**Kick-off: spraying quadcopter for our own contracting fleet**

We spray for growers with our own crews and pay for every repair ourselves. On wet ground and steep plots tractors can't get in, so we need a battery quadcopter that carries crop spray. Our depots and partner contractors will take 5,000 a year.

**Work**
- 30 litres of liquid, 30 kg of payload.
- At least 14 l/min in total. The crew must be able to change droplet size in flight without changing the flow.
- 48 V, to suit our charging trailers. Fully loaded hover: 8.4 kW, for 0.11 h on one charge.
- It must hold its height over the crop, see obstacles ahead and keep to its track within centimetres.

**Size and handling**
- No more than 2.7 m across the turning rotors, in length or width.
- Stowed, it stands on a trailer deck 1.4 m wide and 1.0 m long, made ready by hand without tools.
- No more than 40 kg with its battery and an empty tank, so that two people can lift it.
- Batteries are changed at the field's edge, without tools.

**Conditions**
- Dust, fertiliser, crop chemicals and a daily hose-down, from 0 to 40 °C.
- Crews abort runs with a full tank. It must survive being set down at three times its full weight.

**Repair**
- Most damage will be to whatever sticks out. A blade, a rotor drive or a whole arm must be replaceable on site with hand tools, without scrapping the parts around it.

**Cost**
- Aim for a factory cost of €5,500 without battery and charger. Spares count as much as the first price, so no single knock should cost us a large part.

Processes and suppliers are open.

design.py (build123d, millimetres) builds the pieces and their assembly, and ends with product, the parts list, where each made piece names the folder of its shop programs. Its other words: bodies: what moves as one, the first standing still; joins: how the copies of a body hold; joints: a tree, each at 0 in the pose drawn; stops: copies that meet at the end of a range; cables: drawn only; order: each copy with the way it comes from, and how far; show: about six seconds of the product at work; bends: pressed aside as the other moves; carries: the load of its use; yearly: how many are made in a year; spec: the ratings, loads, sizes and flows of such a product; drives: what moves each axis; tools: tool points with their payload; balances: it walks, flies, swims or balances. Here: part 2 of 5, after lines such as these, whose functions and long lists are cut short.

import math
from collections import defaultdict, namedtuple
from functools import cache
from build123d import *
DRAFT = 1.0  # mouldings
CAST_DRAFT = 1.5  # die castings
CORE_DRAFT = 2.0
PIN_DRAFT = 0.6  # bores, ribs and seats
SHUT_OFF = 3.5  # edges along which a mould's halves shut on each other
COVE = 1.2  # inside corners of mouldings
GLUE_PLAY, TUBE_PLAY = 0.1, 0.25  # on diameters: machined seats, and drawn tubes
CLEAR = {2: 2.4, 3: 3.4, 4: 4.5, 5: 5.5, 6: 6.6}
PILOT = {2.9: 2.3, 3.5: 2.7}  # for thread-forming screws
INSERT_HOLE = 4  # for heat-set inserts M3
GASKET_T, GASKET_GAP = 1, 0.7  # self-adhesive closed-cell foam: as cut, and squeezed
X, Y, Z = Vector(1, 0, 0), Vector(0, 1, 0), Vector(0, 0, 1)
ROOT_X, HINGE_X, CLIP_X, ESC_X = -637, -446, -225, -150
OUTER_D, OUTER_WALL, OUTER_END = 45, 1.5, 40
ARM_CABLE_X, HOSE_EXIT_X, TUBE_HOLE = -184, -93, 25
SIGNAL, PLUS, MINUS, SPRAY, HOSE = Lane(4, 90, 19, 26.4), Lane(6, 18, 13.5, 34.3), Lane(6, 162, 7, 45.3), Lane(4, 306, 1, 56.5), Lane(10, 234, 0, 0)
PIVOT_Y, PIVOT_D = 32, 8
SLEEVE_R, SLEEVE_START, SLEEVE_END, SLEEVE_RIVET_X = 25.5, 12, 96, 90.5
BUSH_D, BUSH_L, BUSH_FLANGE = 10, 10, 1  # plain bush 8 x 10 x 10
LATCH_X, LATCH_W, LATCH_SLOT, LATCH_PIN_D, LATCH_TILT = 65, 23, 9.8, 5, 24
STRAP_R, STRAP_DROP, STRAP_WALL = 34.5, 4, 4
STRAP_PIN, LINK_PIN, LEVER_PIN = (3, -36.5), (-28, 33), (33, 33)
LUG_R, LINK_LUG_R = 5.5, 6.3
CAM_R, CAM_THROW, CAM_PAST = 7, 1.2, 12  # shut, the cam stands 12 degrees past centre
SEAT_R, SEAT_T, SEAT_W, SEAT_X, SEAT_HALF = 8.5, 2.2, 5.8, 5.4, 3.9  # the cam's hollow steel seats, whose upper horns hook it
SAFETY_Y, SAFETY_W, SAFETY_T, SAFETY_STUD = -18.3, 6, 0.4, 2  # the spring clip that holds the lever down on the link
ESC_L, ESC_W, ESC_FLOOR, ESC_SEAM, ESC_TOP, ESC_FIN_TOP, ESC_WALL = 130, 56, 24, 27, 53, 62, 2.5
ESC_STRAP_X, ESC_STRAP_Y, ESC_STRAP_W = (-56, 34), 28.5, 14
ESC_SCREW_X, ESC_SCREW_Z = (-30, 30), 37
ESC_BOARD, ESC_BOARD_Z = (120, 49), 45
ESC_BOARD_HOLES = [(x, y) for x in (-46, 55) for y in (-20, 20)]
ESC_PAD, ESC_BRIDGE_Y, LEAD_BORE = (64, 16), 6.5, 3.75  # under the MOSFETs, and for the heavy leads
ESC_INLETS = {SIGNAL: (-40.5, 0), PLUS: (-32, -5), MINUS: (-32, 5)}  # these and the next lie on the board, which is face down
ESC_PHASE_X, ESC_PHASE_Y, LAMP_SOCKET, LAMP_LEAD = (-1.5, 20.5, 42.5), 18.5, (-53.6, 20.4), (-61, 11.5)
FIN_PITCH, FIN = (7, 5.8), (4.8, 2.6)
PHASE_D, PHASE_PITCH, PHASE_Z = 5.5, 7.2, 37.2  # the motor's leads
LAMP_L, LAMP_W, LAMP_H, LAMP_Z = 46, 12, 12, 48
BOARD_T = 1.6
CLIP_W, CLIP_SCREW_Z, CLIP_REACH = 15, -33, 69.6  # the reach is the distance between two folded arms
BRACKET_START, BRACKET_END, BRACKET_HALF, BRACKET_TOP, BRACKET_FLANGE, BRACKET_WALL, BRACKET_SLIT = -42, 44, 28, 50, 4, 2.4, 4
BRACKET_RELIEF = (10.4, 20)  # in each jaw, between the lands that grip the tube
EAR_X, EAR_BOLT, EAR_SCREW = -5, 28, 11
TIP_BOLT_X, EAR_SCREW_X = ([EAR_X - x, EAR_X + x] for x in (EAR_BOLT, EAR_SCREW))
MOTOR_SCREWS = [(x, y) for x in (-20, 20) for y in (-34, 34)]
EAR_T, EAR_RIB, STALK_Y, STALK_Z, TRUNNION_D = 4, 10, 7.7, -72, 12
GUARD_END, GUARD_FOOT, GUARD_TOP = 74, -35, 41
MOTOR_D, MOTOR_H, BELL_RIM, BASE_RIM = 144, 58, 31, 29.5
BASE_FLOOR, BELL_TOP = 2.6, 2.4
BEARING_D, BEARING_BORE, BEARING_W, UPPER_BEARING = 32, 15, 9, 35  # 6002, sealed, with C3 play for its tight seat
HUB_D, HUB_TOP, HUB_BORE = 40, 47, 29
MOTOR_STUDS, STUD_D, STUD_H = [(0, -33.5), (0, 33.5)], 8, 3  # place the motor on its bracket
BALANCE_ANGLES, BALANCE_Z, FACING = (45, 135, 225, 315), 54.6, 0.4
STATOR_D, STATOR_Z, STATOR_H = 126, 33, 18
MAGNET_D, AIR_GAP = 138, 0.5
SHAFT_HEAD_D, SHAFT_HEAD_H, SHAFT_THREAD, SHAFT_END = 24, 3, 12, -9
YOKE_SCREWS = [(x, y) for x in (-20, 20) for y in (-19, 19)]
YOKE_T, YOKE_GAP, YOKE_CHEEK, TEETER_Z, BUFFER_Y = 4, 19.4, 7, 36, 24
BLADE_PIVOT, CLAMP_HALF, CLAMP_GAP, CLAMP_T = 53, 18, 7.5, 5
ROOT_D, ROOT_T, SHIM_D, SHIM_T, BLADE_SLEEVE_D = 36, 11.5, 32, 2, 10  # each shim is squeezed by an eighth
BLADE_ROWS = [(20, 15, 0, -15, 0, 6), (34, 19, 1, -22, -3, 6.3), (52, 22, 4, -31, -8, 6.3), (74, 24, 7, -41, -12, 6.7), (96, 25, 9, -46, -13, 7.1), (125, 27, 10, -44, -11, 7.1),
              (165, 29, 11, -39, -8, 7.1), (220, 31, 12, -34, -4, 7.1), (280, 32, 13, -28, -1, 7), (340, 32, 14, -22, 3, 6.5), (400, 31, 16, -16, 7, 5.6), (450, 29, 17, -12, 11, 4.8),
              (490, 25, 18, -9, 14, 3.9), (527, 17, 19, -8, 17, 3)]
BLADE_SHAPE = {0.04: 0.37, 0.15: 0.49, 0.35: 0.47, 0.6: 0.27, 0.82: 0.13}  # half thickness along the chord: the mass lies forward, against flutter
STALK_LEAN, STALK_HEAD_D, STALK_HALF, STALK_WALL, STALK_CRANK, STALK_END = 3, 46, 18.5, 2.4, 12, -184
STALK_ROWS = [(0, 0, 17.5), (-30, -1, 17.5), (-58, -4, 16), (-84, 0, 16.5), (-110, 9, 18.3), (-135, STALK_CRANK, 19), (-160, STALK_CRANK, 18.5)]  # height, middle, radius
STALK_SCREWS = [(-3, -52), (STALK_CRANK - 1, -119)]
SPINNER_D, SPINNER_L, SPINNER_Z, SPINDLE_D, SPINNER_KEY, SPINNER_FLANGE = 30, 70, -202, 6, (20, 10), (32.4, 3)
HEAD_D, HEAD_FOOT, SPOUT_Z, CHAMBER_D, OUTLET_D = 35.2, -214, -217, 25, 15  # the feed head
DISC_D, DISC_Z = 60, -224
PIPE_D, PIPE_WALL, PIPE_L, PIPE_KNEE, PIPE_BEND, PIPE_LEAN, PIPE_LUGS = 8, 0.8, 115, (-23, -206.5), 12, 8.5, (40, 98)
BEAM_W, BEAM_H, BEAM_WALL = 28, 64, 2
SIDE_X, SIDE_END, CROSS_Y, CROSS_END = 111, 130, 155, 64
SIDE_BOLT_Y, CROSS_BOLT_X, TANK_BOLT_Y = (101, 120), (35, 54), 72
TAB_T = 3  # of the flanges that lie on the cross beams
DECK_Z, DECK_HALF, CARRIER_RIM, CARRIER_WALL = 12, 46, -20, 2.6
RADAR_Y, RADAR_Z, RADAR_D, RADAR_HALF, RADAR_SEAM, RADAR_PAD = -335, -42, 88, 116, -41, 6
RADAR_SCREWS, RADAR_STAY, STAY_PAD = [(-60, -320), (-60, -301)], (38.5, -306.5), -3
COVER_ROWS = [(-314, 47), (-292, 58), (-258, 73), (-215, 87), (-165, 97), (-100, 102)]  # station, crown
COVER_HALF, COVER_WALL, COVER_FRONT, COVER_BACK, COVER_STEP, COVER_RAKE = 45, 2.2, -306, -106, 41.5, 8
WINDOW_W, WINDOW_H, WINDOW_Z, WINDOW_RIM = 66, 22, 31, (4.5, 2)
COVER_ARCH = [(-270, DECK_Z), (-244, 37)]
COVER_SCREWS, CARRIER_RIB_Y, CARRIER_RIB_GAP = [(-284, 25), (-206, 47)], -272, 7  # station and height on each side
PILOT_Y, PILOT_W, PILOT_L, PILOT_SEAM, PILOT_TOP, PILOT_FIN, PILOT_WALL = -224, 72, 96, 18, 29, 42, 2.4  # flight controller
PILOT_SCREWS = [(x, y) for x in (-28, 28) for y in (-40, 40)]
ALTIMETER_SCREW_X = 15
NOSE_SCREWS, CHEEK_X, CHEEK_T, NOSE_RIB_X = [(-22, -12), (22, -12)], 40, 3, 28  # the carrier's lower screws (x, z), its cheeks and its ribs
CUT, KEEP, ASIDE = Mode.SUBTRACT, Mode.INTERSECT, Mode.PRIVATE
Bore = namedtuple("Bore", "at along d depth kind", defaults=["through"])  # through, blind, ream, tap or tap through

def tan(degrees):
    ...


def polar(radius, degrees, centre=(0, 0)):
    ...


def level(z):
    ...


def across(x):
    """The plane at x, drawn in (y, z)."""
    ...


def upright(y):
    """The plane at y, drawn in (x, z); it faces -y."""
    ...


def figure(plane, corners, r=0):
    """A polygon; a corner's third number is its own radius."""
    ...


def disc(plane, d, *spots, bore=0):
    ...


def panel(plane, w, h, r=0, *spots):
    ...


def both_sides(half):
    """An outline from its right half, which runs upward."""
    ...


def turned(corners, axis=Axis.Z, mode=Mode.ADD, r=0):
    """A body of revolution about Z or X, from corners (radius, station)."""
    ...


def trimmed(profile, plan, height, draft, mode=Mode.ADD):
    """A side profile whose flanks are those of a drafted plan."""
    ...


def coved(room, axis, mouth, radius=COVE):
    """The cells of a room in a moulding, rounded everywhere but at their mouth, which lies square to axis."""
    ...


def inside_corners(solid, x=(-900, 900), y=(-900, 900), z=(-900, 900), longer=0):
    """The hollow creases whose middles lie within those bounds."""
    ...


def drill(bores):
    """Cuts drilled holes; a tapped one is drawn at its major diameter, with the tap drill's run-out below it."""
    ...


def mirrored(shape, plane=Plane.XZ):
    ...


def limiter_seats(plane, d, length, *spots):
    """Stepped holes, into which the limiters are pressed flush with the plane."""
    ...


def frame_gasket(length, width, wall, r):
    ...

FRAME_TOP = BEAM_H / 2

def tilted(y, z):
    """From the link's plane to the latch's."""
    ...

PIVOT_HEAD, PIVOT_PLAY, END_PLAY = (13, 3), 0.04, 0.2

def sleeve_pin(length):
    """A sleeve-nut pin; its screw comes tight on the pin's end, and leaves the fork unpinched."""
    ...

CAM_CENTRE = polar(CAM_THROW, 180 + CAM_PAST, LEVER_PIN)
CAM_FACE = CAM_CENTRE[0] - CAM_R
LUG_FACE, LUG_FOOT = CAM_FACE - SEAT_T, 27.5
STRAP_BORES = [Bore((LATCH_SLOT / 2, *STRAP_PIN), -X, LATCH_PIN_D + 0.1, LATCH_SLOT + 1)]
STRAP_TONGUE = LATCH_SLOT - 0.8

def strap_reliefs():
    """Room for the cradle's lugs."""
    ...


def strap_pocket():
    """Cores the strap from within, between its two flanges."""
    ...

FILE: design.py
@cache
def strap_casting():
    (py, pz), tongue = STRAP_PIN, STRAP_TONGUE
    plan = [(tongue / 2 - 0.15, py - 7), (tongue / 2, py), (tongue / 2 - 0.6, 34)]
    with BuildPart() as part:
        with BuildSketch(across(0)) as profile:
            with Locations((py, -STRAP_DROP)):
                Circle(STRAP_R)
            add(figure(Plane.XY, [(py, -STRAP_DROP), (py + STRAP_R, -STRAP_DROP), (35, 29, 8), (18, 33), tilted(LUG_FACE, LUG_FOOT), tilted(LUG_FACE, 35.7), (py, 42)]))
            Rectangle(40, 100, align=(Align.MAX, Align.CENTER), mode=CUT)
            Rectangle(2 * py, 100, mode=CUT)
            Circle(SLEEVE_R, mode=CUT)
        extrude(amount=LATCH_W / 2, both=True)
        extrude(figure(level(0), both_sides([(LATCH_W / 2, py), (LATCH_W / 2 - 40 * tan(CAST_DRAFT), py + 40)])), 50, both=True, mode=KEEP)
        add(strap_pocket(), mode=CUT)
        add(strap_reliefs(), mode=CUT)
        with BuildSketch(across(0), mode=ASIDE) as eye:
            with Locations(STRAP_PIN):
                Circle(LUG_R - 0.2)
            Polygon((py, pz + 5), (py, pz - 5), (py + 4.4, pz - 2.9), (py + 10, -31.2), align=None)
            add(figure(Plane.XY, [(py - 3, pz), (py - 3, pz - 12, 1), (py, pz - 13), (py + 3, pz - 12, 1), (py + 3, pz)]))  # heel: the open stop
        add(extrude(eye.sketch, 10, both=True, mode=ASIDE) & extrude(figure(level(0), both_sides(plan)), -60, mode=ASIDE))
        extrude(figure(Plane(Pos(0, 0, 31.7) * Rot(-CAST_DRAFT, 0, 0)), both_sides([(LATCH_SLOT / 2 - 0.1, 0), (LATCH_SLOT / 2 + 0.6, 28)])), 15, mode=CUT)
    return part.part


def make_strap():
    """Shuts the cradle over the sleeve; the lever's cam bears on the seats on its forked lug."""
    with BuildPart() as part:
        add(strap_casting())
        drill(STRAP_BORES)
    return part.part


def seat_profile():
    """Its hollow is centred on the link's line, and touches the shut cam."""
    (cy, cz), z = CAM_CENTRE, LEVER_PIN[1]
    centre = cy + math.sqrt((SEAT_R - CAM_R) ** 2 - (z - cz) ** 2)
    horn, top = centre - math.sqrt(SEAT_R ** 2 - SEAT_HALF ** 2), z + SEAT_HALF + 0.6
    with BuildSketch(across(0)) as sketch:
        add(figure(Plane.XY, [(LUG_FACE, LUG_FOOT + 0.1), (horn, LUG_FOOT - 1.8), (horn, top), (LUG_FACE, top)], 0.3))
        with Locations((centre, z)):
            Circle(SEAT_R, mode=CUT)
    return sketch.sketch


def make_cam_seat():
    """The link cannot lift out of it until the lever is opened."""
    with BuildPart() as part:
        extrude(seat_profile(), SEAT_W)
    return part.part


LEVER_REST, LEVER_TAIL, LEVER_RELIEF = LINK_PIN[1] + LINK_LUG_R, 19, 38  # shut, it rests on the cradle's lugs
LEVER_ROOF = LEVER_REST + 0.2
LEVER_UNDERSIDE = [(-43.5, 20), (-34.6, LEVER_REST, 3), (-24, LEVER_REST, 3), (-14, 34.6, 6), (13, 34.6, 1), (15, LEVER_RELIEF, 1), (CAM_CENTRE[0], LEVER_RELIEF), CAM_CENTRE]
LEVER_BACK = [(CAM_CENTRE[0] + CAM_R, CAM_CENTRE[1]), (CAM_CENTRE[0] + CAM_R - 0.7, 44, 8), (-45.5, 43, 9), (-51.5, 21, 2)]
LEVER_BORES = [Bore((LATCH_W / 2 + 0.5, *LEVER_PIN), -X, LATCH_PIN_D, LATCH_W + 2), Bore((0, SAFETY_Y, LEVER_ROOF), Z, SAFETY_STUD, 5)]


def lever_channel():
    """Takes the link."""
    return extrude(panel(level(15), LATCH_SLOT + 1.2, 90, 0, (0, 2)), LEVER_ROOF - 15, taper=CAST_DRAFT, mode=ASIDE)


@cache
def lever_casting():
    cz, half, channel = CAM_CENTRE[1], LATCH_W / 2 + 0.4, lever_channel()
    waist = half - (cz - LEVER_TAIL) * tan(CAST_DRAFT)
    with BuildPart() as part:
        with BuildSketch(across(0), mode=ASIDE) as profile:
            add(figure(Plane.XY, LEVER_UNDERSIDE + LEVER_BACK))
            with Locations(CAM_CENTRE):
                Circle(CAM_R)
        trimmed(profile.sketch, panel(level(LEVER_TAIL), 2 * half, 120), 28, CAST_DRAFT)
        for s in (-1, 1):  # draft on the cam's lower half
            extrude(figure(upright(CAM_FACE - 1), [(s * (waist - 0.05), cz), (s * (waist - 0.35), cz - 10), (s * 14, cz - 10), (s * 14, cz)]), -24, mode=CUT)
        add(channel, mode=CUT)
        extrude(panel(level(45), 6.4, 22, 3, (0, -1)), -6, taper=3, mode=CUT)
    return part.part


def make_lever():
    with BuildPart() as part:
        add(lever_casting())
        drill(LEVER_BORES)
    return part.part


CLIP_BORES = [Bore((0, -5.5, CLIP_SCREW_Z), Y, CLEAR[4], 12)]


@cache
def clip_moulding():
    jaw = [(-13.3, 21.9), (4.5, 34.7, 10), (89, 33.8, 20), (100, 33.4, 2), (100, 23.5, 2), (80, 21.9, 10), (47.2, 21.9, 20), (47.2, -21.9, 20), (77, -21.9, 8), (86.5, -25, 3), (84, -36, 3), (50, -34, 22), (36.5, -13.8, 8), (15.5, -20.2)]
    pocket = [(-3.7, 25.5, 0.4), (5.6, 31.5, 3), (96.2, 30.4, 1), (95.6, 26.4, 1), (43.7, 25.4, 23), (43.7, -25.6, 23), (82, -26.6, 1), (81.2, -32.6, 1), (52, -30.8, 19), (38, -10, 9), (20.8, -15.4, 0.5), (27, -3.6, 18), (24.6, 13.2, 18), (13.6, 23.8, 18)]
    with BuildPart() as part:
        extrude(figure(across(0), jaw), CLIP_W / 2, taper=PIN_DRAFT)
        extrude(disc(across(0), OUTER_D + 8), CLIP_W / 2, taper=PIN_DRAFT)
        extrude(panel(across(0), 11, 16, 2, (0, CLIP_SCREW_Z + 2)), CLIP_W / 2, taper=PIN_DRAFT)
        extrude(figure(across(2), pocket), CLIP_W / 2 - 2, taper=-PIN_DRAFT, mode=CUT)
        extrude(disc(across(0), OUTER_D, (0, 0), (CLIP_REACH, 0)), CLIP_W / 2, taper=-PIN_DRAFT, mode=CUT)
        extrude(panel(across(0), 2.4, 24, 0, (0, CLIP_SCREW_Z + 2)), CLIP_W / 2, taper=-PIN_DRAFT, mode=CUT)
        mirror(about=Plane.YZ)
    return part.part


def make_arm_clip():
    """Pinched onto the outer tube; when the arms are folded, each jaw springs 0.6 over the neighbouring tube."""
    with BuildPart() as part:
        add(clip_moulding())
        drill(CLIP_BORES)
    return part.part


# ---------------------------------------------------------------- speed controller

TRAY_TOP, PHASE_SOCKET_X, PHASE_MOUTH, PHASE_PLUG_L = ESC_SEAM - GASKET_GAP, ESC_L / 2 - ESC_WALL - 0.45, 5.5, 7.5
ESC_PAD_X, LAMP_X = ESC_PHASE_X[1], (LAMP_W - ESC_L) / 2 - 0.1


def esc_screws(inset=0):
    """Place and way of the four side screws, square to the case's drafted wall."""
    y = ESC_W / 2 - (ESC_SCREW_Z - ESC_SEAM) * tan(CAST_DRAFT)
    ways = [(x, s, Vector(0, -s, -tan(CAST_DRAFT)).normalized()) for x in ESC_SCREW_X for s in (-1, 1)]
    return [(Vector(x, s * y, ESC_SCREW_Z) + way * inset, way) for x, s, way in ways]


ESC_CASE_BORES = [*[Bore(at, way, CLEAR[3], ESC_WALL + 0.5) for at, way in esc_screws()], *[Bore((x, y, ESC_BOARD_Z), Z, 3, 5.2, "tap") for x, y in ESC_BOARD_HOLES]]
ESC_TRAY_BORES = [Bore(at, way, INSERT_HOLE, 6) for at, way in esc_screws(ESC_WALL)]


def esc_body(inset):
    end = ESC_L / 2 - inset
    roof = [(-end - 2, LAMP_Z - inset), (LAMP_W - end, LAMP_Z - inset), (LAMP_W - end + 0.5, ESC_FIN_TOP - 2 - inset, 1.5), (-25 - inset, ESC_FIN_TOP - 2 - inset, 1.5),
            (-23 - inset, ESC_TOP - inset), (end + 2, ESC_TOP - inset)]
    return trimmed(figure(upright(0), [(end + 2, ESC_SEAM), (-end - 2, ESC_SEAM), *roof]), panel(level(ESC_SEAM), 2 * end, ESC_W - 2 * inset, 6 - inset), 45, CAST_DRAFT, ASIDE)


def lead_outline(x):
    return figure(across(x), both_sides([(13, ESC_SEAM), (12.4, PHASE_Z + 5.3, 3)]))


def esc_lead_notch():
    return extrude(lead_outline(ESC_L / 2 - 5), 8, mode=ASIDE)


@cache
def esc_case_casting():
    with BuildPart() as part:
        add(esc_body(0))
        extrude(panel(level(ESC_TOP), *FIN, 0, *[(21 + FIN_PITCH[0] * (i - 5.5), FIN_PITCH[1] * k) for i in range(12) for k in range(-4, 5)]), ESC_FIN_TOP - ESC_TOP, taper=3)
        with BuildPart(mode=CUT):
            add(esc_body(ESC_WALL))
            extrude(disc(level(ESC_BOARD_Z), 6.5, *ESC_BOARD_HOLES), 18, taper=-CORE_DRAFT, mode=CUT)
            extrude(panel(level(LAMP_Z - ESC_WALL), 5, 4, 0, *[(x - 4, y) for x, y in ESC_BOARD_HOLES[:2]]), 18, taper=-CORE_DRAFT, mode=CUT)  # ties the inner bosses to the wall
            extrude(panel(level(ESC_BOARD_Z + 1), *ESC_PAD, 2, (ESC_PAD_X, -ESC_BRIDGE_Y)), 8, taper=-5, mode=CUT)
        add(esc_lead_notch(), mode=CUT)
        extrude(disc(level(LAMP_Z - ESC_WALL), 3, (LAMP_LEAD[0] + 0.7, -LAMP_LEAD[1])), ESC_WALL, taper=CORE_DRAFT, mode=CUT)
    return part.part


def make_esc_case():
    with BuildPart() as part:
        add(esc_case_casting())
        drill(ESC_CASE_BORES)
    return part.part


ESC_STRAP_SCREWS, STRAP_GAP = [(x, s * ESC_STRAP_Y) for x in ESC_STRAP_X for s in (-1, 1)], 0.4  # the screws close the gap
BUNG_SPOT, BUNG_HOLE, BUNG_L = (ARM_CABLE_X - ESC_X, 0), TUBE_HOLE - 3.8, 5


SADDLE_X, SADDLE_SIZE, SADDLE_H = -8.5, (113, 50), 15


def saddle_cells():
    """The rooms under the tray's floor, between its saddles."""
    with BuildPart(mode=ASIDE) as room:
        extrude(panel(level(ESC_FLOOR), *[v - 2 * ESC_WALL for v in SADDLE_SIZE], 2, (SADDLE_X, 0)), -SADDLE_H, taper=-DRAFT)
        extrude(panel(level(ESC_FLOOR), 2.6, ESC_W, 0, *[(x, 0) for x in ESC_STRAP_X]), -SADDLE_H, taper=DRAFT, mode=CUT)
    return coved(room.part, Axis.Z, ESC_FLOOR - SADDLE_H)


@cache
def esc_tray_moulding():
    lip_l, lip_w, cells = ESC_L - 2 * ESC_WALL - 0.2, ESC_W - 2 * ESC_WALL - 0.1, saddle_cells()
    with BuildPart() as part:
        extrude(panel(level(ESC_FLOOR), *SADDLE_SIZE, 4, (SADDLE_X, 0)), -SADDLE_H, taper=DRAFT)
        add(cells, mode=CUT)
        extrude(panel(level(ESC_FLOOR), 2.6, 2 * ESC_STRAP_Y - 4, 0, *[(x, 0) for x in ESC_STRAP_X]), -SADDLE_H, taper=DRAFT)
        extrude(disc(across(0), OUTER_D), ESC_L, both=True, mode=CUT)
        with BuildPart():  # lines the tube's hole, and keeps the case from turning on the tube
            extrude(disc(level(ESC_FLOOR), TUBE_HOLE - 0.2, BUNG_SPOT), -9, taper=DRAFT)
            extrude(disc(across(0), OUTER_D - 2 * OUTER_WALL - 1), ESC_L, both=True, mode=CUT)
        extrude(panel(level(TRAY_TOP), ESC_L, ESC_W, 6), ESC_FLOOR - TRAY_TOP, taper=DRAFT)
        extrude(disc(level(TRAY_TOP), 8, *ESC_STRAP_SCREWS), STRAP_GAP - TRAY_TOP, taper=PIN_DRAFT)
        fillet(inside_corners(part.part, z=(ESC_FLOOR - 1, ESC_FLOOR + 1), longer=70), COVE)
        extrude(disc(level(STRAP_GAP), PILOT[3.5] + 0.1, *ESC_STRAP_SCREWS), TRAY_TOP - STRAP_GAP, taper=PIN_DRAFT, mode=CUT)
        with BuildPart():
            extrude(panel(level(TRAY_TOP), lip_l, lip_w, 3.5), 3, taper=CAST_DRAFT)
            extrude(panel(level(TRAY_TOP), lip_l - 3.6, lip_w - 3.6, 1.7), 3, taper=-CAST_DRAFT, mode=CUT)
            extrude(panel(level(TRAY_TOP), 8, 27, 0, (ESC_L / 2 - 3, 0)), 3, taper=-CAST_DRAFT, mode=CUT)  # for the motor's socket
            extrude(panel(level(TRAY_TOP), 8.6, 5.2, 0, *[(x, s * (lip_w / 2 - 2.6)) for x in ESC_SCREW_X for s in (-1, 1)]), ESC_SCREW_Z + 4 - TRAY_TOP, taper=CAST_DRAFT)
        extrude(disc(level(TRAY_TOP), BUNG_HOLE, BUNG_SPOT), -13, taper=-PIN_DRAFT, mode=CUT)
    return part.part


def make_esc_tray():
    """Saddles the tube and shuts the case from below."""
    with BuildPart() as part:
        add(esc_tray_moulding())
        drill(ESC_TRAY_BORES)
    return part.part


def make_esc_gasket():
    return frame_gasket(ESC_L, ESC_W, ESC_WALL - 0.1, 6)


def make_esc_bung():
    """Seals the tray's hole round the three leads."""
    with BuildPart() as part:
        extrude(disc(level(0), BUNG_HOLE + 0.6), BUNG_L, taper=DRAFT)
        for lane, (x, y) in ESC_INLETS.items():
            extrude(disc(level(0), lane.d - 0.4, (x - BUNG_SPOT[0], y)), BUNG_L, taper=-PIN_DRAFT, mode=CUT)
    return part.part


ESC_STRAP_T = 4


def make_esc_strap():
    with BuildPart() as part:
        trimmed(disc(across(0), OUTER_D + 5), panel(level(0), ESC_STRAP_W, 60), -30, DRAFT)
        extrude(panel(level(0), ESC_STRAP_W, 2 * ESC_STRAP_Y + 9, 4), -ESC_STRAP_T, taper=DRAFT)
        extrude(disc(across(0), OUTER_D), ESC_STRAP_W, both=True, mode=CUT)
        extrude(disc(level(0), 3.9, (0, -ESC_STRAP_Y), (0, ESC_STRAP_Y)), -ESC_STRAP_T, taper=DRAFT, mode=CUT)
    return part.part


def circuit_board(size, holes, *openings, thickness=BOARD_T):
    with BuildPart() as part:
        extrude(panel(level(0), *size), thickness)
        for opening in (disc(level(0), 3.2, *holes), *openings):
            extrude(opening, thickness, mode=CUT)
    return part.part


def make_esc_board():
    return circuit_board(ESC_BOARD, ESC_BOARD_HOLES, disc(level(0), LEAD_BORE, ESC_INLETS[PLUS], ESC_INLETS[MINUS], *[(x, ESC_PHASE_Y) for x in ESC_PHASE_X]))


# ---------------------------------------------------------------- arm tip

BRACKET_BORES = [Bore((0, 0, BRACKET_TOP), -Z, 25, BRACKET_FLANGE + 1), *[Bore((x, y, BRACKET_TOP), -Z, CLEAR[5], BRACKET_FLANGE + 1) for x, y in MOTOR_SCREWS],
                 *[Bore((x, y, BRACKET_TOP), -Z, STUD_D + 0.1, BRACKET_FLANGE + 1) for x, y in MOTOR_STUDS],
                 *[Bore((x, -BRACKET_HALF, 0), Y, CLEAR[5], 2 * BRACKET_HALF + 1) for x in TIP_BOLT_X],
                 *[Bore((x, s * BRACKET_HALF, 0), -s * Y, 4, 6.5, "tap through") for x in EAR_SCREW_X for s in (-1, 1)]]


def bracket_section():
    half, under = BRACKET_HALF, BRACKET_TOP - BRACKET_FLANGE
    with BuildSketch(across(0)) as sketch:
        add(figure(Plane.XY, both_sides([(12, -half, 4), (half, -12, 4), (half, under, 1), (40, under, 1), (40, BRACKET_TOP, 1)])))
        Circle(OUTER_D / 2 + 0.2, mode=CUT)
        add(figure(Plane.XY, both_sides([(10, 25.5, 10), (half - BRACKET_WALL, 11.5, 0.8), (half - BRACKET_WALL, BRACKET_TOP - BRACKET_WALL, 2)])), mode=CUT)
        with PolarLocations(OUTER_D / 2 - 2, 2, 225, 180):
            RectangleRounded(*BRACKET_RELIEF, 2, mode=CUT)
    return sketch.sketch


def make_motor_bracket():
    """Slit below, so that its two bolts clamp it on the tube."""
    with BuildPart() as part:
        extrude(bracket_section(), BRACKET_END)
        extrude(bracket_section(), BRACKET_START)
        drill(BRACKET_BORES)
        extrude(panel(level(0), 200, BRACKET_SLIT), -BRACKET_HALF, mode=CUT)
    return part.part


def make_ear():
    """The plate on which a stalk hangs; its inner face is y = 0."""
    outline = [(0, -121, 13), (26, -98, 24), (29, -68, 30), (22, -42, 40), (24, -10, 6), (36, -8, 5), (36, 8, 5)]
    with BuildPart() as part:
        extrude(figure(upright(0), both_sides(outline)), EAR_T, taper=CORE_DRAFT)
        extrude(disc(upright(-EAR_T), 48, (0, STALK_Z)), EAR_RIB, taper=DRAFT)
        extrude(panel(upright(-EAR_T), 3.2, 67, 0, *[(x, -26.5) for x in (-19, 0, 19)]), EAR_RIB, taper=DRAFT)
        extrude(disc(upright(-EAR_T), 42, (0, STALK_Z)), EAR_RIB, taper=-DRAFT, mode=CUT)
        extrude(panel(upright(-EAR_T), 38, 2.6, 0, (0, -40)), 2.5, taper=CORE_DRAFT)
        for d, spots in ((TRUNNION_D + 0.3, [(0, STALK_Z)]), (CLEAR[4], [(-EAR_SCREW, 0), (EAR_SCREW, 0)])):
            extrude(disc(upright(0), d, *spots), EAR_T, taper=-PIN_DRAFT, mode=CUT)
        limiter_seats(upright(-EAR_T), 5, EAR_T, (-EAR_BOLT, 0), (EAR_BOLT, 0))
    return part.part


GUARD_BORES = [Bore((TIP_BOLT_X[1], -16.5, 0), Y, CLEAR[5], 34)]


def guard_body(inset):
    half, end = 27 - inset, GUARD_END - inset
    with BuildPart(mode=ASIDE) as part:
        extrude(figure(level(0), [(BRACKET_END, -half), (end, 1 - half, 18 - inset), (end, half - 1, 18 - inset), (BRACKET_END, half)]), 60, both=True)
        extrude(figure(upright(0), [(BRACKET_END, GUARD_FOOT + inset), (90, GUARD_FOOT + 1 + inset), (90, GUARD_TOP - 1 - inset), (BRACKET_END, GUARD_TOP - inset)]), 40, both=True, mode=KEEP)
        fillet([e for e in part.edges() if e.center().X > BRACKET_END + 1 and abs(e.center().Z - 11) > 20], 5.5 - inset)
    return part.part


@cache
def guard_moulding():
    inside, spigot_end = guard_body(2.5), TIP_BOLT_X[1] - 9
    with BuildPart(mode=ASIDE) as room:
        add(inside)
        extrude(panel(across(spigot_end), 32.5, 32.5, 6), GUARD_END, taper=-PIN_DRAFT, mode=CUT)
        add(inside & extrude(panel(across(spigot_end), 28.5, 28.5, 4), GUARD_END, taper=PIN_DRAFT, mode=ASIDE))
    with BuildPart() as part:
        add(guard_body(0))
        add(coved(room.part, Axis.X, BRACKET_END), mode=CUT)
        with BuildPart():
            extrude(panel(across(spigot_end), 32.5, 32.5, 6), BRACKET_END - spigot_end, taper=-PIN_DRAFT)
            extrude(panel(across(spigot_end), 28.5, 28.5, 4), BRACKET_END - spigot_end, taper=PIN_DRAFT, mode=CUT)
    return part.part


def make_tip_guard():
    """Its spigot goes into the tube, where the outer bolt holds it."""
    with BuildPart() as part:
        add(guard_moulding())
        drill(GUARD_BORES)
    return part.part


# ---------------------------------------------------------------- motor

BEARING_END, BEARING_SEAT = UPPER_BEARING + BEARING_W, BEARING_D - 0.025  # N7: in aluminium it is still tight at 90 C
BASE_BORES = [Bore((x, y, 0), Z, 5, 13, "tap through") for x, y in MOTOR_SCREWS]
BASE_VENTS = [polar(58.5, 20 * k + 10) for k in range(18)]
LEAD_HOLE = (-56, 0)


@cache
def base_casting():
    r = MOTOR_D / 2 - 1
    with BuildPart() as part:
        turned([(BEARING_D / 2 - 0.3, 0), (48, 0, 3), (r - 4, 17, 3), (r - 0.3, 19, 1.5), (r, BASE_RIM), (r - 2.4, BASE_RIM), (r - 2.7, 20.9, 2), (47.8, BASE_FLOOR, 2), (22.2, BASE_FLOOR, 2), (HUB_D / 2 + 1.4, STATOR_Z - 0.3),
                (HUB_D / 2 + 0.8, STATOR_Z + 0.4), (HUB_D / 2 + 0.4, HUB_TOP), (BEARING_D / 2 - 0.3, HUB_TOP), (BEARING_D / 2 - 0.6, UPPER_BEARING + FACING),
                (HUB_BORE / 2 - 0.3, UPPER_BEARING + FACING), (HUB_BORE / 2 + 0.1, BEARING_W - FACING), (BEARING_D / 2 - 0.55, BEARING_W - FACING)])
        extrude(disc(level(0), STUD_D, *MOTOR_STUDS), -STUD_H, taper=5)
        extrude(disc(level(2), 11, *MOTOR_SCREWS), 10, taper=CORE_DRAFT)
        for k in range(6):
            extrude(panel(Plane(Pos(0, 0, 2) * Rot(0, 0, 60 * k)), 28, 2.8, 0, (34, 0)), 8, taper=CORE_DRAFT)
        extrude(disc(level(0), 7.5, *[v for v in BASE_VENTS if math.dist(v, LEAD_HOLE) > 14]), 22, taper=-CORE_DRAFT, mode=CUT)
        extrude(disc(level(0), 3.2, *MOTOR_SCREWS), 12, taper=-CORE_DRAFT, mode=CUT)
        extrude(panel(level(0), 8, 3 * PHASE_PITCH + 0.4, 3.9, LEAD_HOLE), 22, taper=-CORE_DRAFT, mode=CUT)
    return part.part


def make_motor_base():
    with BuildPart() as part:
        add(base_casting())
        for mouth, floor, inward in ((0, BEARING_W, 0.5), (HUB_TOP, UPPER_BEARING, -0.5)):  # a seat from each end, with a shoulder between them
            turned([(0, mouth), (BEARING_SEAT / 2 + 0.5, mouth), (BEARING_SEAT / 2, mouth + inward), (BEARING_SEAT / 2, floor), (0, floor)], mode=CUT)
        seat = (HUB_D - GLUE_PLAY / 2) / 2
        turned([(seat, STATOR_Z), (24, STATOR_Z), (24, HUB_TOP), (seat - 0.5, HUB_TOP), (seat, HUB_TOP - 0.5)], mode=CUT)
        drill(BASE_BORES)
    return part.part


MAGNET_TOP = STATOR_Z + STATOR_H + 1
BELL_BORE, BELL_DRAFT = BEARING_BORE - 0.03, 1.1
BALANCE_SCREWS = [(Vector(*polar(MOTOR_D / 2 - (BALANCE_Z - BELL_RIM) * tan(BELL_DRAFT), a), BALANCE_Z), -Vector(*polar(1, a), tan(BELL_DRAFT)).normalized()) for a in BALANCE_ANGLES]
BELL_BORES = [*[Bore(at, way, 3, 7, "tap through") for at, way in BALANCE_SCREWS], *[Bore((x, y, MOTOR_H), -Z, 5, 10.5, "tap through") for x, y in YOKE_SCREWS]]


@cache
def bell_casting():
    r, under = MOTOR_D / 2, MOTOR_H - BELL_TOP
    with BuildPart() as part:
        seam = r - (MOTOR_H - 1 - BELL_RIM) * tan(BELL_DRAFT)
        turned([(6.9, BEARING_END - FACING), (10.2, BEARING_END - FACING), (10.8, under, 2), (MAGNET_D / 2 - 1.2, under, 1.5), (MAGNET_D / 2 - 0.3, BELL_RIM), (r, BELL_RIM),
                (seam, MOTOR_H - 1), (seam - 1.2, MOTOR_H - 1), (seam - 1.4, MOTOR_H), (7.2, MOTOR_H)])
        for angle in BALANCE_ANGLES:
            ceiling = Plane(Pos(0, 0, under) * Rot(0, 0, angle))
            extrude(panel(ceiling, 5, 7, 0, (r - 4.5, 0)), MAGNET_TOP + 0.2 - under, taper=CORE_DRAFT)
            extrude(panel(ceiling, 5, 4.4, 0, (r - 9.5, 0)), 0.5, taper=CORE_DRAFT, mode=CUT)  # the tap runs out here
        extrude(disc(level(under), 10.5, *YOKE_SCREWS), BELL_TOP - 9.5, taper=CORE_DRAFT)
        for k in range(8):  # fan ribs
            extrude(panel(Plane(Pos(0, 0, under) * Rot(0, 0, 45 * k)), 32, 2.4, 0, (26, 0)), BELL_TOP - 8, taper=CORE_DRAFT)
        extrude(disc(level(MOTOR_H), 3.3, *YOKE_SCREWS), -9.5, taper=-CORE_DRAFT, mode=CUT)
        for d, spots in ((8, [polar(52, a) for a in (0, 180)]), (4, [polar(58, a) for a in (35, 145, 215, 325)])):  # drains
            extrude(disc(level(MOTOR_H), d, *spots), -BELL_TOP, taper=-CORE_DRAFT, mode=CUT)
    return part.part


def make_motor_bell():
    """The rotor is balanced to G6.3 by the choice of the four screws in its rim."""
    r = (MAGNET_D + GLUE_PLAY) / 2
    with BuildPart() as part:
        add(bell_casting())
        turned([(60, BELL_RIM), (r + 0.5, BELL_RIM), (r, BELL_RIM + 0.5), (r, MAGNET_TOP), (60, MAGNET_TOP)], mode=CUT)
        bore = BELL_BORE / 2
        turned([(0, BELL_RIM), (12, BELL_RIM), (12, BEARING_END), (bore + 0.5, BEARING_END), (bore, BEARING_END + 0.5), (bore, MOTOR_H), (0, MOTOR_H)], mode=CUT)
        drill(BELL_BORES)
    return part.part


SHAFT_D = BEARING_BORE + 0.011  # m5 in the bearings, and pressed in the bell
THREAD_END, THREAD_BLANK = 1, SHAFT_THREAD - 0.65  # M12 x 1, rolled


def shaft_profile(seat, thread):
    """Radius and height from the tip to the head, for those two diameters."""
    top = MOTOR_H + SHAFT_HEAD_H
    return [(0, SHAFT_END), (thread / 2 - 0.8, SHAFT_END), (thread / 2, SHAFT_END + 0.8), (thread / 2, THREAD_END), (THREAD_BLANK / 2, THREAD_END + 0.2),
            (THREAD_BLANK / 2, THREAD_END + 1.1), (seat / 2, THREAD_END + 2.4), (seat / 2, MOTOR_H), (SHAFT_HEAD_D / 2, MOTOR_H),
            (SHAFT_HEAD_D / 2, top - 0.6), (SHAFT_HEAD_D / 2 - 0.6, top), (0, top)]


def make_motor_shaft():
    """Its head and a nut draw the bell, the inner rings and their spacer together."""
    with BuildPart() as part:
        turned(shaft_profile(SHAFT_D, SHAFT_THREAD))
    return part.part


def ring(outside, bore, height):
    with BuildPart() as part:
        extrude(disc(level(0), outside, bore=bore), height)
    return part.part


BEARING_SPACER = (19, 1.9, UPPER_BEARING - BEARING_W)  # diameter, wall, length
BLADE_SLEEVE = (BLADE_SLEEVE_D, 1.9, 2 * CLAMP_GAP)


def make_bearing_spacer():
    d, wall, length = BEARING_SPACER
    return ring(d, d - 2 * wall, length)


def make_blade_sleeve():
    d, wall, length = BLADE_SLEEVE
    return ring(d, d - 2 * wall, length)


# ---------------------------------------------------------------- propeller

YOKE_HALF = YOKE_GAP + YOKE_CHEEK + 0.1
TEETER_L = 2 * YOKE_HALF + END_PLAY
YOKE_BORES = [Bore((YOKE_HALF + 0.5, 0, TEETER_Z), -X, PIVOT_D, 2 * YOKE_HALF + 2, "ream"), *[Bore((0, y, YOKE_T), -Z, 4, YOKE_T + 1, "tap through") for y in (-BUFFER_Y, BUFFER_Y)]]


@cache
def yoke_casting():
    with BuildPart() as part:
        extrude(figure(level(0), both_sides([(8, -33, 8), (28, -24, 6), (28, 24, 6), (8, 33, 8)])), YOKE_T, taper=CORE_DRAFT)
        for s in (-1, 1):
            cheek = figure(across(0), both_sides([(14, YOKE_T), (11, TEETER_Z + 12, 9)]))
            trimmed(cheek, panel(level(YOKE_T), YOKE_CHEEK + 0.8, 40, 0, (s * (YOKE_GAP + YOKE_CHEEK / 2), 0)), 50, PIN_DRAFT)
        extrude(disc(level(0), SHAFT_HEAD_D + 0.1), YOKE_T, taper=-CORE_DRAFT, mode=CUT)
        extrude(disc(level(0), CLEAR[5], *YOKE_SCREWS), YOKE_T, taper=-CORE_DRAFT, mode=CUT)
    return part.part


def make_yoke():
    with BuildPart() as part:
        add(yoke_casting())
        drill(YOKE_BORES)
    return part.part


def make_teeter_pin():
    return sleeve_pin(TEETER_L)


def make_blade_clamp():
    """Half of the rocking clamp; two lie face to face round the bushes."""
    end, top = BLADE_PIVOT + CLAMP_HALF, CLAMP_GAP + CLAMP_T
    with BuildPart() as part:
        extrude(panel(level(CLAMP_GAP), 2 * CLAMP_HALF, 2 * end, 16), CLAMP_T, taper=5)
        extrude(disc(level(CLAMP_GAP), 26, *[(x, y) for x in (-27, 27) for y in (-27, 27)]), CLAMP_T, taper=-5, mode=CUT)
        extrude(panel(level(CLAMP_GAP), 2 * CLAMP_HALF, 31, 2), -CLAMP_GAP, taper=CAST_DRAFT)
        extrude(disc(across(0), BUSH_D), 30, both=True, mode=CUT)
        extrude(panel(level(top), 25, 6, 2, (0, -9.5), (0, 9.5)), -8.5, taper=4, mode=CUT)
        extrude(panel(level(top), 4, 20, 1.5, *[(x, y) for x in (-11, 11) for y in (-BLADE_PIVOT + 2, BLADE_PIVOT - 2)]), -1.5, taper=10, mode=CUT)
        extrude(disc(level(top), 6.2, (0, -BLADE_PIVOT), (0, BLADE_PIVOT)), -CLAMP_T, taper=-CAST_DRAFT, mode=CUT)
    return part.part


def camber_line(row, f):
    """A point of the mean line, at the fraction f of the chord from the leading edge."""
    x, lead_y, lead_z, trail_y, trail_z, _ = row
    return Vector(x, lead_y + (trail_y - lead_y) * f, lead_z + (trail_z - lead_z) * f + 0.2 * (lead_y - trail_y) * f * (1 - f) * min(1, (x - 20) / 50))


def aerofoil(row):
    stations = (0, *BLADE_SHAPE, 1)
    half = [0.45, *[max(row[5] * t, 0.55) for t in BLADE_SHAPE.values()], 0.45]
    top, bottom = ([camber_line(row, f) + Z * s * h for f, h in zip(stations, half)] for s in (1, -1))
    return Wire([Edge.make_spline(top), Edge.make_line(top[-1], bottom[-1]), Edge.make_spline(bottom[::-1]), Edge.make_line(bottom[0], top[0])])

@cache
def make_blade_ccw():
    """The span runs along x from the pivot, and the leading edge is at +y. Blades are trimmed dry to one weight, within 0.15 g, and fitted in pairs within 0.3 g."""
    wing, half = Solid.make_loft([aerofoil(row) for row in BLADE_ROWS]), ROOT_T / 2
    with BuildPart() as part:
        with BuildPart():
            extrude(disc(level(0), ROOT_D), half, taper=DRAFT)
            trimmed(figure(upright(0), [(8, 0), (30, 0), (30, 1), (19, half), (8, half)]), figure(level(0), [(8, -14), (30, -12), (30, 12), (8, 14)]), half, DRAFT)
            extrude(disc(level(2), ROOT_D - 7), half, taper=-DRAFT, mode=CUT)
            extrude(panel(level(2), 24, 5.5, 0, (21, -8), (21, 0), (21, 8)), half, taper=-DRAFT, mode=CUT)
            extrude(disc(level(0), BLADE_SLEEVE_D + 8), half, taper=DRAFT)
            extrude(disc(level(0), BLADE_SLEEVE_D + 0.2), half, taper=-PIN_DRAFT, mode=CUT)
            mirror(about=Plane.XY)
        add(wing)
    return part.part


def make_blade_cw():
    return mirrored(make_blade_ccw())


def make_blade_shim():
    return ring(SHIM_D, BLADE_SLEEVE_D + 0.2, SHIM_T)


def make_stalk_shim():
    return ring(SHIM_D, TRUNNION_D + 0.3, SHIM_T)


# ---------------------------------------------------------------- atomizer stalk

PIPE_PLACE = Pos(PIPE_KNEE[0], 0, PIPE_KNEE[1]) * Rot(0, -PIPE_LEAN, 0)
TRUNNION_END = BRACKET_HALF + EAR_T - STALK_Y - 0.1
STALK_SCREW_SEAT, STALK_LEAD_Z = 3, -14
SPINNER_TOP, STALK_FOOT = SPINNER_Z + SPINNER_L, STALK_END + 0.6  # the gap over the feed head takes the gate's vestige
STALK_SOLE = Plane(origin=(STALK_CRANK, 0, STALK_FOOT), x_dir=X, z_dir=(0, tan(DRAFT), 1))


def stalk_body(inset):
    """The half at -y, or the room in it."""
    head = STALK_HEAD_D / 2 - inset
    rows = STALK_ROWS if inset else STALK_ROWS + [(STALK_END - 1, STALK_CRANK, HEAD_D / 2)]
    with BuildPart(mode=ASIDE) as part:
        loft([disc(level(z), 2 * (radius - inset), (x, 0)).face() for z, x, radius in rows])
        if inset:  # the motor's seat, with its flange between two drafted walls
            for low, high in ((STALK_END, SPINNER_TOP - SPINNER_FLANGE[1] - 0.4), (SPINNER_TOP + 0.4, SPINNER_TOP + 4.2)):
                extrude(figure(across(0), [(0, low), (0, high), (-30, high + 0.6), (-30, low - 0.6)]), 40, both=True, mode=CUT)
            extrude(disc(level(SPINNER_Z), SPINNER_D, (STALK_CRANK, 0)), SPINNER_L)
            extrude(panel(level(SPINNER_TOP - 1), *SPINNER_KEY, 0, (STALK_CRANK, 0)), 8)
        split(bisect_by=STALK_SOLE)
        split(bisect_by=upright(0))
        drum = extrude(figure(upright(0), both_sides([(9 - inset, inset - 46, 7 - inset), (head, -12, 40), (head, head, head - 0.5)])), STALK_HALF - inset, taper=CAST_DRAFT, mode=ASIDE)
        add(coved(drum, Axis.Y, 0) if inset else drum)
    return part.part


def stalk_shell(screwed_through):
    outside, inside = stalk_body(0), stalk_body(STALK_WALL)
    stop = (Rot(0, STALK_LEAN, 0) * Pos(14, 0, -BRACKET_HALF - STALK_Z)).position
    with BuildPart() as part:
        add(outside)
        extrude(figure(upright(0), [(4, 20), (stop.X - 2, stop.Z - 0.2), (stop.X + 1.5, stop.Z - 0.1), (stop.X + 1.5, 14), (stop.X - 2, 14), (stop.X - 2, stop.Z - 9), (8.5, 20)]), 10, taper=DRAFT)  # heel
        for station in PIPE_LUGS:
            lug = Plane(PIPE_PLACE * Pos(0, 0, station) * Rot(90, 0, 0))
            extrude(figure(lug, [(-6.2, -5), (6.2, -5), (6.2, 5), (-6.2, 5)], 1), 6.2, taper=CORE_DRAFT)
            extrude(figure(lug, [(5, -5), (station * tan(PIPE_LEAN) + 21, -9), (station * tan(PIPE_LEAN) + 21, 9), (5, 5)]), 2.4, taper=CORE_DRAFT)
        extrude(disc(Plane(PIPE_PLACE), PIPE_D + GLUE_PLAY), PIPE_L, mode=CUT)
        with BuildPart(mode=CUT):
            add(inside)
            extrude(disc(upright(0), 10.5), STALK_HALF, taper=-PIN_DRAFT, mode=CUT)
            extrude(disc(upright(0), 10 if screwed_through else 6.2, *STALK_SCREWS), STALK_HALF, taper=-DRAFT, mode=CUT)
        fillet(inside_corners(part.part, z=(SPINNER_TOP + 2, 5), longer=30), COVE)  # the bosses' roots, and the wall over the motor
        fillet(inside_corners(part.part, z=(SPINNER_TOP - 5, SPINNER_TOP + 2), longer=30), COVE / 2)  # beside the motor's flange
        extrude(disc(upright(-STALK_HALF), TRUNNION_D), TRUNNION_END - STALK_HALF, taper=PIN_DRAFT)
        extrude(disc(upright(0), CLEAR[5]), TRUNNION_END, taper=-PIN_DRAFT, mode=CUT)
        extrude(disc(across(-15), 8, (0, STALK_LEAD_Z)), -10, mode=CUT)  # for the motor's lead
        if screwed_through:
            extrude(disc(upright(0), CLEAR[3], *STALK_SCREWS), STALK_SCREW_SEAT, mode=CUT)
            extrude(disc(upright(-STALK_SCREW_SEAT), 6.2, *STALK_SCREWS), STALK_HALF, taper=-DRAFT, mode=CUT)
        else:
            extrude(disc(upright(0), PILOT[2.9], *STALK_SCREWS), 13, mode=CUT)
    return part.part


def make_stalk_shell():
    return stalk_shell(True)


def make_stalk_back():
    return mirrored(stalk_shell(False))


PIPE_MOUTH, PIPE_TURN = Vector(STALK_CRANK - CHAMBER_D / 2, 0, PIPE_KNEE[1]), 90 - PIPE_LEAN
PIPE_CUT = PIPE_BEND * tan(PIPE_TURN / 2)
PIPE_STUB = PIPE_MOUTH.X - PIPE_KNEE[0] - PIPE_CUT


def make_feed_pipe():
    """Runs down the stalk's side, and turns into the feed head."""
    section, bend = lambda plane: disc(plane, PIPE_D, bore=PIPE_D - 2 * PIPE_WALL), PIPE_MOUTH - X * PIPE_STUB
    with BuildPart() as part:
        extrude(section(Plane(origin=PIPE_MOUTH, z_dir=-X)), PIPE_STUB)
        revolve(section(Plane(origin=bend, z_dir=-X)), Axis(bend + Z * PIPE_BEND, Y), PIPE_TURN)
        extrude(section(Plane(PIPE_PLACE).offset(PIPE_CUT)), PIPE_L - PIPE_CUT)
    return part.part


HEAD_BORES = [Bore((-HEAD_D / 2, 0, PIPE_KNEE[1]), X, PIPE_D + GLUE_PLAY, 7)]


@cache
def head_casting():
    r, bore, chamber, outlet = HEAD_D / 2, SPINNER_D / 2, CHAMBER_D / 2, OUTLET_D / 2
    with BuildPart() as part:
        turned([(outlet, SPOUT_Z), (outlet + 2, SPOUT_Z), (outlet + 2.5, HEAD_FOOT), (r - 1, HEAD_FOOT, 2.5), (r, STALK_END), (bore - 0.3, STALK_END), (bore - 0.6, SPINNER_Z + FACING),
                (chamber, SPINNER_Z + FACING), (chamber - 0.2, HEAD_FOOT + 2.5, 0.5), (outlet + 0.1, HEAD_FOOT + 2.2, 0.5)])
    return part.part


def make_feed_head():
    """The liquid fills the chamber under the motor, which it cools, and leaves in an even ring round the disc's hub."""
    r = (SPINNER_D + GLUE_PLAY) / 2
    with BuildPart() as part:
        add(head_casting())
        turned([(0, STALK_END), (r + 0.5, STALK_END), (r, STALK_END - 0.5), (r, SPINNER_Z), (0, SPINNER_Z)], mode=CUT)
        drill(HEAD_BORES)
    return part.part


SPINDLE_FLAT, DISC_HUB = 2.4, 11


def spindle_section(z, play=0):
    with BuildSketch(level(z)) as sketch:
        Circle(SPINDLE_D / 2 + play)
        with Locations((SPINDLE_FLAT + play + 2, 0)):
            Rectangle(4, 8, mode=CUT)
    return sketch.sketch


def make_spray_disc():
    """Liquid runs down the hub, spreads as a film and is flung off along the ribs."""
    r = DISC_D / 2
    with BuildPart() as part:
        turned([(CLEAR[3] / 2, 0), (r - 4, 0), (r, 2), (r - 0.1, 3), (r - 4.5, 2), (5.8, 2, 1), (5.5, DISC_HUB), (CLEAR[3] / 2, DISC_HUB)])
        extrude(spindle_section(2, 0.03), DISC_HUB, taper=-PIN_DRAFT, mode=CUT)
        for k in range(24):
            extrude(panel(Plane(Pos(0, 0, 1.9) * Rot(0, 0, 15 * k)), 11, 1.2, 0, (r - 8, 0)), 2.6, taper=CORE_DRAFT)
    return part.part


# ---------------------------------------------------------------- nose

NOSE_ROOT = -CROSS_Y - BEAM_W / 2 - 0.3
FLANGE_BOLT_SPOTS = [(s * x, 0) for s in (-1, 1) for x in CROSS_BOLT_X]


def cover_screws(inset=0):
    ways = [(s, y, z, Vector(-s, 0, -tan(CAST_DRAFT)).normalized()) for y, z in COVER_SCREWS for s in (-1, 1)]
    return [(Vector(s * (COVER_HALF - (z - DECK_Z) * tan(CAST_DRAFT)), y, z) + way * inset, way) for s, y, z, way in ways]


COVER_BORES = [Bore(at, way, CLEAR[3], COVER_WALL + 0.5) for at, way in cover_screws()]
CARRIER_BORES = [Bore(at, way, INSERT_HOLE, 6) for at, way in cover_screws(COVER_WALL)]
RADAR_PADS = [(RADAR_PAD, RADAR_SCREWS), (STAY_PAD, [RADAR_STAY])]
PILOT_INSERTS = [(x, PILOT_Y + y) for x, y in PILOT_SCREWS]


def carrier_body(inset):
    """The deck, and the rail beside it that carries the radar."""
    deck = [(NOSE_ROOT - 0.9 - inset * 0.8, CARRIER_RIM), (NOSE_ROOT - 0.35 - inset * 1.2, DECK_Z - inset), (inset * 0.4 - 303, DECK_Z - inset), (inset - 314, 2 - inset * 0.4), (inset - 314.5, CARRIER_RIM)]
    rail = [(-170, CARRIER_RIM), (-170, 41 - inset), (inset * 0.3 - 216, 41 - inset, 5), (inset * 0.3 - 246, 25 - inset, 12), (-340, 15 - inset), (-340, CARRIER_RIM)]
    left, right = inset - 76, 1 - DECK_HALF - inset
    return (trimmed(figure(across(0), deck), panel(level(CARRIER_RIM), 2 * (DECK_HALF + 0.5 - inset), 700), 40, DRAFT, ASIDE),
            trimmed(figure(across(0), rail), figure(level(CARRIER_RIM), [(left, inset - 335), (right, inset - 335), (right, -172 - 2.2 * inset, 0), (left, -198 - 0.5 * inset)], 4.5 - inset), 70, DRAFT, ASIDE))


def radar_room():
    side, low, lean = 1.2 - DECK_HALF, CARRIER_RIM - 1, tan(SHUT_OFF)
    pad = (extrude(figure(across(0), [(-345, RADAR_PAD), (-291, RADAR_PAD), (-286, low), (-347, low)]), -100, mode=ASIDE)
           & extrude(figure(upright(0), [(side - 42, low), (side, low), (side, RADAR_PAD - 9), (side - 9 * lean, RADAR_PAD), (side - 40, RADAR_PAD)]), 400, mode=ASIDE))
    return pad + extrude(disc(across(0), RADAR_D + 3, (RADAR_Y, RADAR_Z)), RADAR_HALF, both=True, mode=ASIDE)


def nose_insert_holes():
    return extrude(disc(upright(NOSE_ROOT - 9.5), 5, *NOSE_SCREWS), -70, mode=ASIDE)


def under_tab():
    """Behind the deck and under its tab, which rises toward its edge for draft."""
    back = [(NOSE_ROOT - 0.9, CARRIER_RIM), (NOSE_ROOT - 0.35, DECK_Z), (NOSE_ROOT, FRAME_TOP)]
    return extrude(figure(across(0), [*back, (0, FRAME_TOP - NOSE_ROOT * tan(PIN_DRAFT)), (0, CARRIER_RIM)]), 200, both=True, mode=ASIDE)


def carrier_cells():
    """The rooms under the deck and in the rail, between the ribs and the bosses of the lower screws."""
    rooms = carrier_body(CARRIER_WALL)
    with BuildPart(mode=ASIDE) as room:
        add(rooms)
        extrude(panel(level(CARRIER_RIM), 170, 1.7, 0, (0, CARRIER_RIB_Y)), 60, taper=-PIN_DRAFT, mode=CUT)
        extrude(panel(level(CARRIER_RIM), 1.8, NOSE_ROOT - CARRIER_RIB_Y, 0, *[(s * NOSE_RIB_X, (NOSE_ROOT + CARRIER_RIB_Y) / 2) for s in (-1, 1)]), 40, taper=-PIN_DRAFT, mode=CUT)
        for x, z in NOSE_SCREWS:  # a boss, tied to the rib beside it and cored from above
            extrude(panel(level(CARRIER_RIM), 11, 8, 0, (x + math.copysign(1, x), NOSE_ROOT - 4.6)), 40, taper=-PIN_DRAFT, mode=CUT)
    return coved(room.part, Axis.Z, CARRIER_RIM)


@cache
def carrier_moulding():
    cells, rooms = carrier_cells(), carrier_body(CARRIER_WALL)
    with BuildPart() as part:
        add(carrier_body(0))
        bulkhead = [(NOSE_ROOT - 0.35, DECK_Z), (NOSE_ROOT, FRAME_TOP), (NOSE_ROOT, FRAME_TOP + TAB_T), (NOSE_ROOT - 3.2, FRAME_TOP + TAB_T), (NOSE_ROOT - 3.7, DECK_Z, COVE), (NOSE_ROOT - 6, DECK_Z), (NOSE_ROOT - 3, DECK_Z - 1)]
        trimmed(figure(across(0), bulkhead), panel(level(DECK_Z - 1), 80, 700), 30, DRAFT)
        extrude(panel(level(FRAME_TOP), 124, BEAM_W + 0.6, 3, (0, -CROSS_Y)), TAB_T)
        add(under_tab(), mode=CUT)
        limiter_seats(Plane(Pos(0, -CROSS_Y, FRAME_TOP + TAB_T)), 6, TAB_T, *FLANGE_BOLT_SPOTS)
        half, post_y = CHEEK_T / 2, COVER_SCREWS[1][0]
        cheek = both_sides([(half + COVE, DECK_Z - 1), (half + COVE, DECK_Z), (half, DECK_Z, COVE - 0.1), (half - 0.25, FRAME_TOP + TAB_T)])
        for s in (-1, 1):
            extrude(figure(upright(NOSE_ROOT - 2), [(s * CHEEK_X + x, *rest) for x, *rest in cheek]), NOSE_ROOT - 2 - post_y)
        for x in (-21, 0, 21):
            trimmed(figure(across(0), [(-302, DECK_Z - 1), (-304.5, DECK_Z), (-314, 3.5), (-312.5, 2.5)]), panel(level(2), 2, 700, 0, (x, 0)), 12, DRAFT)
        for y, z in COVER_SCREWS:
            face, high = COVER_HALF - COVER_WALL - 0.05, z + 5 - DECK_Z
            top = face - high * tan(CAST_DRAFT)
            for s in (-1, 1):
                post = figure(upright(y), [(s * face, DECK_Z), (s * top, z + 5), (s * (top - 3.9), z + 5), (s * (top - 3.9 - high * tan(PIN_DRAFT)), DECK_Z)])
                trimmed(post, panel(level(DECK_Z), 200, 11, 0, (0, y)), high, DRAFT)
        with BuildPart(mode=CUT):
            add(cells)
            passage = extrude(panel(level(CARRIER_RIM), 170, 6, 0, (0, CARRIER_RIB_Y)), CARRIER_RIB_GAP, taper=DRAFT, mode=ASIDE)  # for the cables, under the cross rib
            add([room & passage for room in rooms])
            add(rooms[0] & extrude(panel(level(CARRIER_RIM), 100, 700), 2, mode=ASIDE))  # ribs and bosses end short of the rim
            extrude(disc(level(DECK_Z - 9), 8, *PILOT_INSERTS), 9, taper=-DRAFT, mode=CUT)
            extrude(disc(level(0), 12, *RADAR_SCREWS), 30, taper=-DRAFT, mode=CUT)
            extrude(disc(level(STAY_PAD), 12, RADAR_STAY), 30, taper=-DRAFT, mode=CUT)
        for x, z in NOSE_SCREWS:
            extrude(panel(level(z + 5), 6, 2.2, 0, (x + math.copysign(1, x), NOSE_ROOT - 5.2)), DECK_Z + COVE - z - 5, taper=-PIN_DRAFT, mode=CUT)
        fillet(inside_corners(part.part, y=(-330, -295), z=(DECK_Z, 20), longer=30), COVE)  # the radar's bosses
        fillet(inside_corners(part.part, x=(-DECK_HALF, 1 - DECK_HALF), longer=100), COVE / 2)  # between the rail and the cover's rim
        fillet(inside_corners(part.part, y=(NOSE_ROOT - 1, NOSE_ROOT + 1), z=(FRAME_TOP - 1, FRAME_TOP + 1), longer=60), COVE)  # under the tab
        add([radar_room(), nose_insert_holes()], mode=CUT)
        extrude(disc(level(DECK_Z), INSERT_HOLE, *PILOT_INSERTS), -9, mode=CUT)
        for pad, spots in RADAR_PADS:
            extrude(disc(level(pad + 3), 8, *spots), 20, taper=-DRAFT, mode=CUT)
            extrude(disc(level(pad), CLEAR[4], *spots), 3, mode=CUT)
        extrude(disc(level(DECK_Z), CLEAR[3], (-ALTIMETER_SCREW_X, PILOT_Y), (ALTIMETER_SCREW_X, PILOT_Y)), -CARRIER_WALL, mode=CUT)
        extrude(panel(level(DECK_Z), 30, 12, 5, (0, -286)), -CARRIER_WALL, mode=CUT)  # cables to the radars
    return part.part


def make_nose_carrier():
    with BuildPart() as part:
        add(carrier_moulding())
        drill(CARRIER_BORES)
    return part.part


COVER_FACE = Plane(origin=(0, COVER_FRONT + (WINDOW_Z - DECK_Z) * tan(COVER_RAKE), WINDOW_Z), x_dir=X, z_dir=(0, -1, tan(COVER_RAKE)))


def cover_body(inset):
    half, sections = COVER_HALF - inset, []
    for y, crown in COVER_ROWS:
        top, foot = crown - inset * 1.06, DECK_Z - 3
        side = lambda z: half - (z - DECK_Z) * tan(CAST_DRAFT)
        sections.append(figure(upright(y), both_sides([(side(foot), foot), (side(top - 9), top - 9 + inset * 0.4, 9 - inset), (31 - inset * 0.3, top, 16 - inset)])).face())
    wings = [panel(level(z), 2 * (x - inset * k), depth - 2 * inset, 5 - inset, (0, y)).face() for z, x, k, y, depth in ((COVER_STEP - 2, 72, 1, -135, 44), (52, 71, 1.2, -135, 43), (90, 38, 1.4, -134, 32))]
    with BuildPart(mode=ASIDE) as part:
        loft(sections)
        split(bisect_by=COVER_FACE.offset(-inset), keep=Keep.BOTTOM)
        split(bisect_by=Plane(origin=(0, COVER_BACK - inset, DECK_Z), z_dir=(0, 1, tan(3))), keep=Keep.BOTTOM)
        if inset == COVER_WALL:
            ends = part.faces().sort_by(Axis.Y)
            fillet([e for e in [*ends[0].edges(), *ends[-1].edges()] if e.center().Z > DECK_Z], COVE)
        loft(wings, ruled=True)
    return part.part


def cover_relief():
    """What the cover leaves free: the deck, an arch beside the flight controller where its air leaves, and the cross beam with its bolts."""
    (foot, _), (knee, high) = COVER_ARCH
    return extrude(figure(across(0), [(-400, -50), (-400, DECK_Z), (foot, DECK_Z), (knee, high, 25), (NOSE_ROOT - 4, COVER_STEP), (0, COVER_STEP), (0, -50)]), 200, both=True, mode=ASIDE)


def cover_window():
    return extrude(panel(COVER_FACE.offset(-COVER_WALL - 0.5), WINDOW_W, WINDOW_H, 4), 60, dir=-Y, taper=-CORE_DRAFT, mode=ASIDE)


@cache
def cover_moulding():
    with BuildPart() as part:
        add(cover_body(0))
        extrude(panel(COVER_FACE, WINDOW_W + 2 * WINDOW_RIM[0], WINDOW_H + 2 * WINDOW_RIM[0], 4 + WINDOW_RIM[0]), WINDOW_RIM[1], taper=40)
        add(cover_body(COVER_WALL), mode=CUT)
        add(cover_relief(), mode=CUT)
        fillet(inside_corners(part.part, y=(NOSE_ROOT, COVER_BACK)), COVE)  # the wings' roots
        add(cover_window(), mode=CUT)
    return part.part


def make_nose_cover():
    with BuildPart() as part:
        add(cover_moulding())
        drill(COVER_BORES)
    return part.part


GRILLE_T = 1.6


def make_grille():
    with BuildPart() as part:
        extrude(panel(level(0), WINDOW_W + 6, WINDOW_H + 5, 6), GRILLE_T)
        extrude(panel(level(0), 2.2, 8, 0, *[(4 * k, y) for k in range(-7, 8) for y in (-5, 5) if abs(k) > 2 or y < 0]), GRILLE_T, mode=CUT)
    return part.part


PILOT_RIM, PILOT_FLOOR = PILOT_SEAM - GASKET_GAP, 10


def pilot_plan(inset, z=PILOT_SEAM):
    return panel(level(z), PILOT_W - 2 * inset, PILOT_L - 2 * inset, 5.5 - inset)
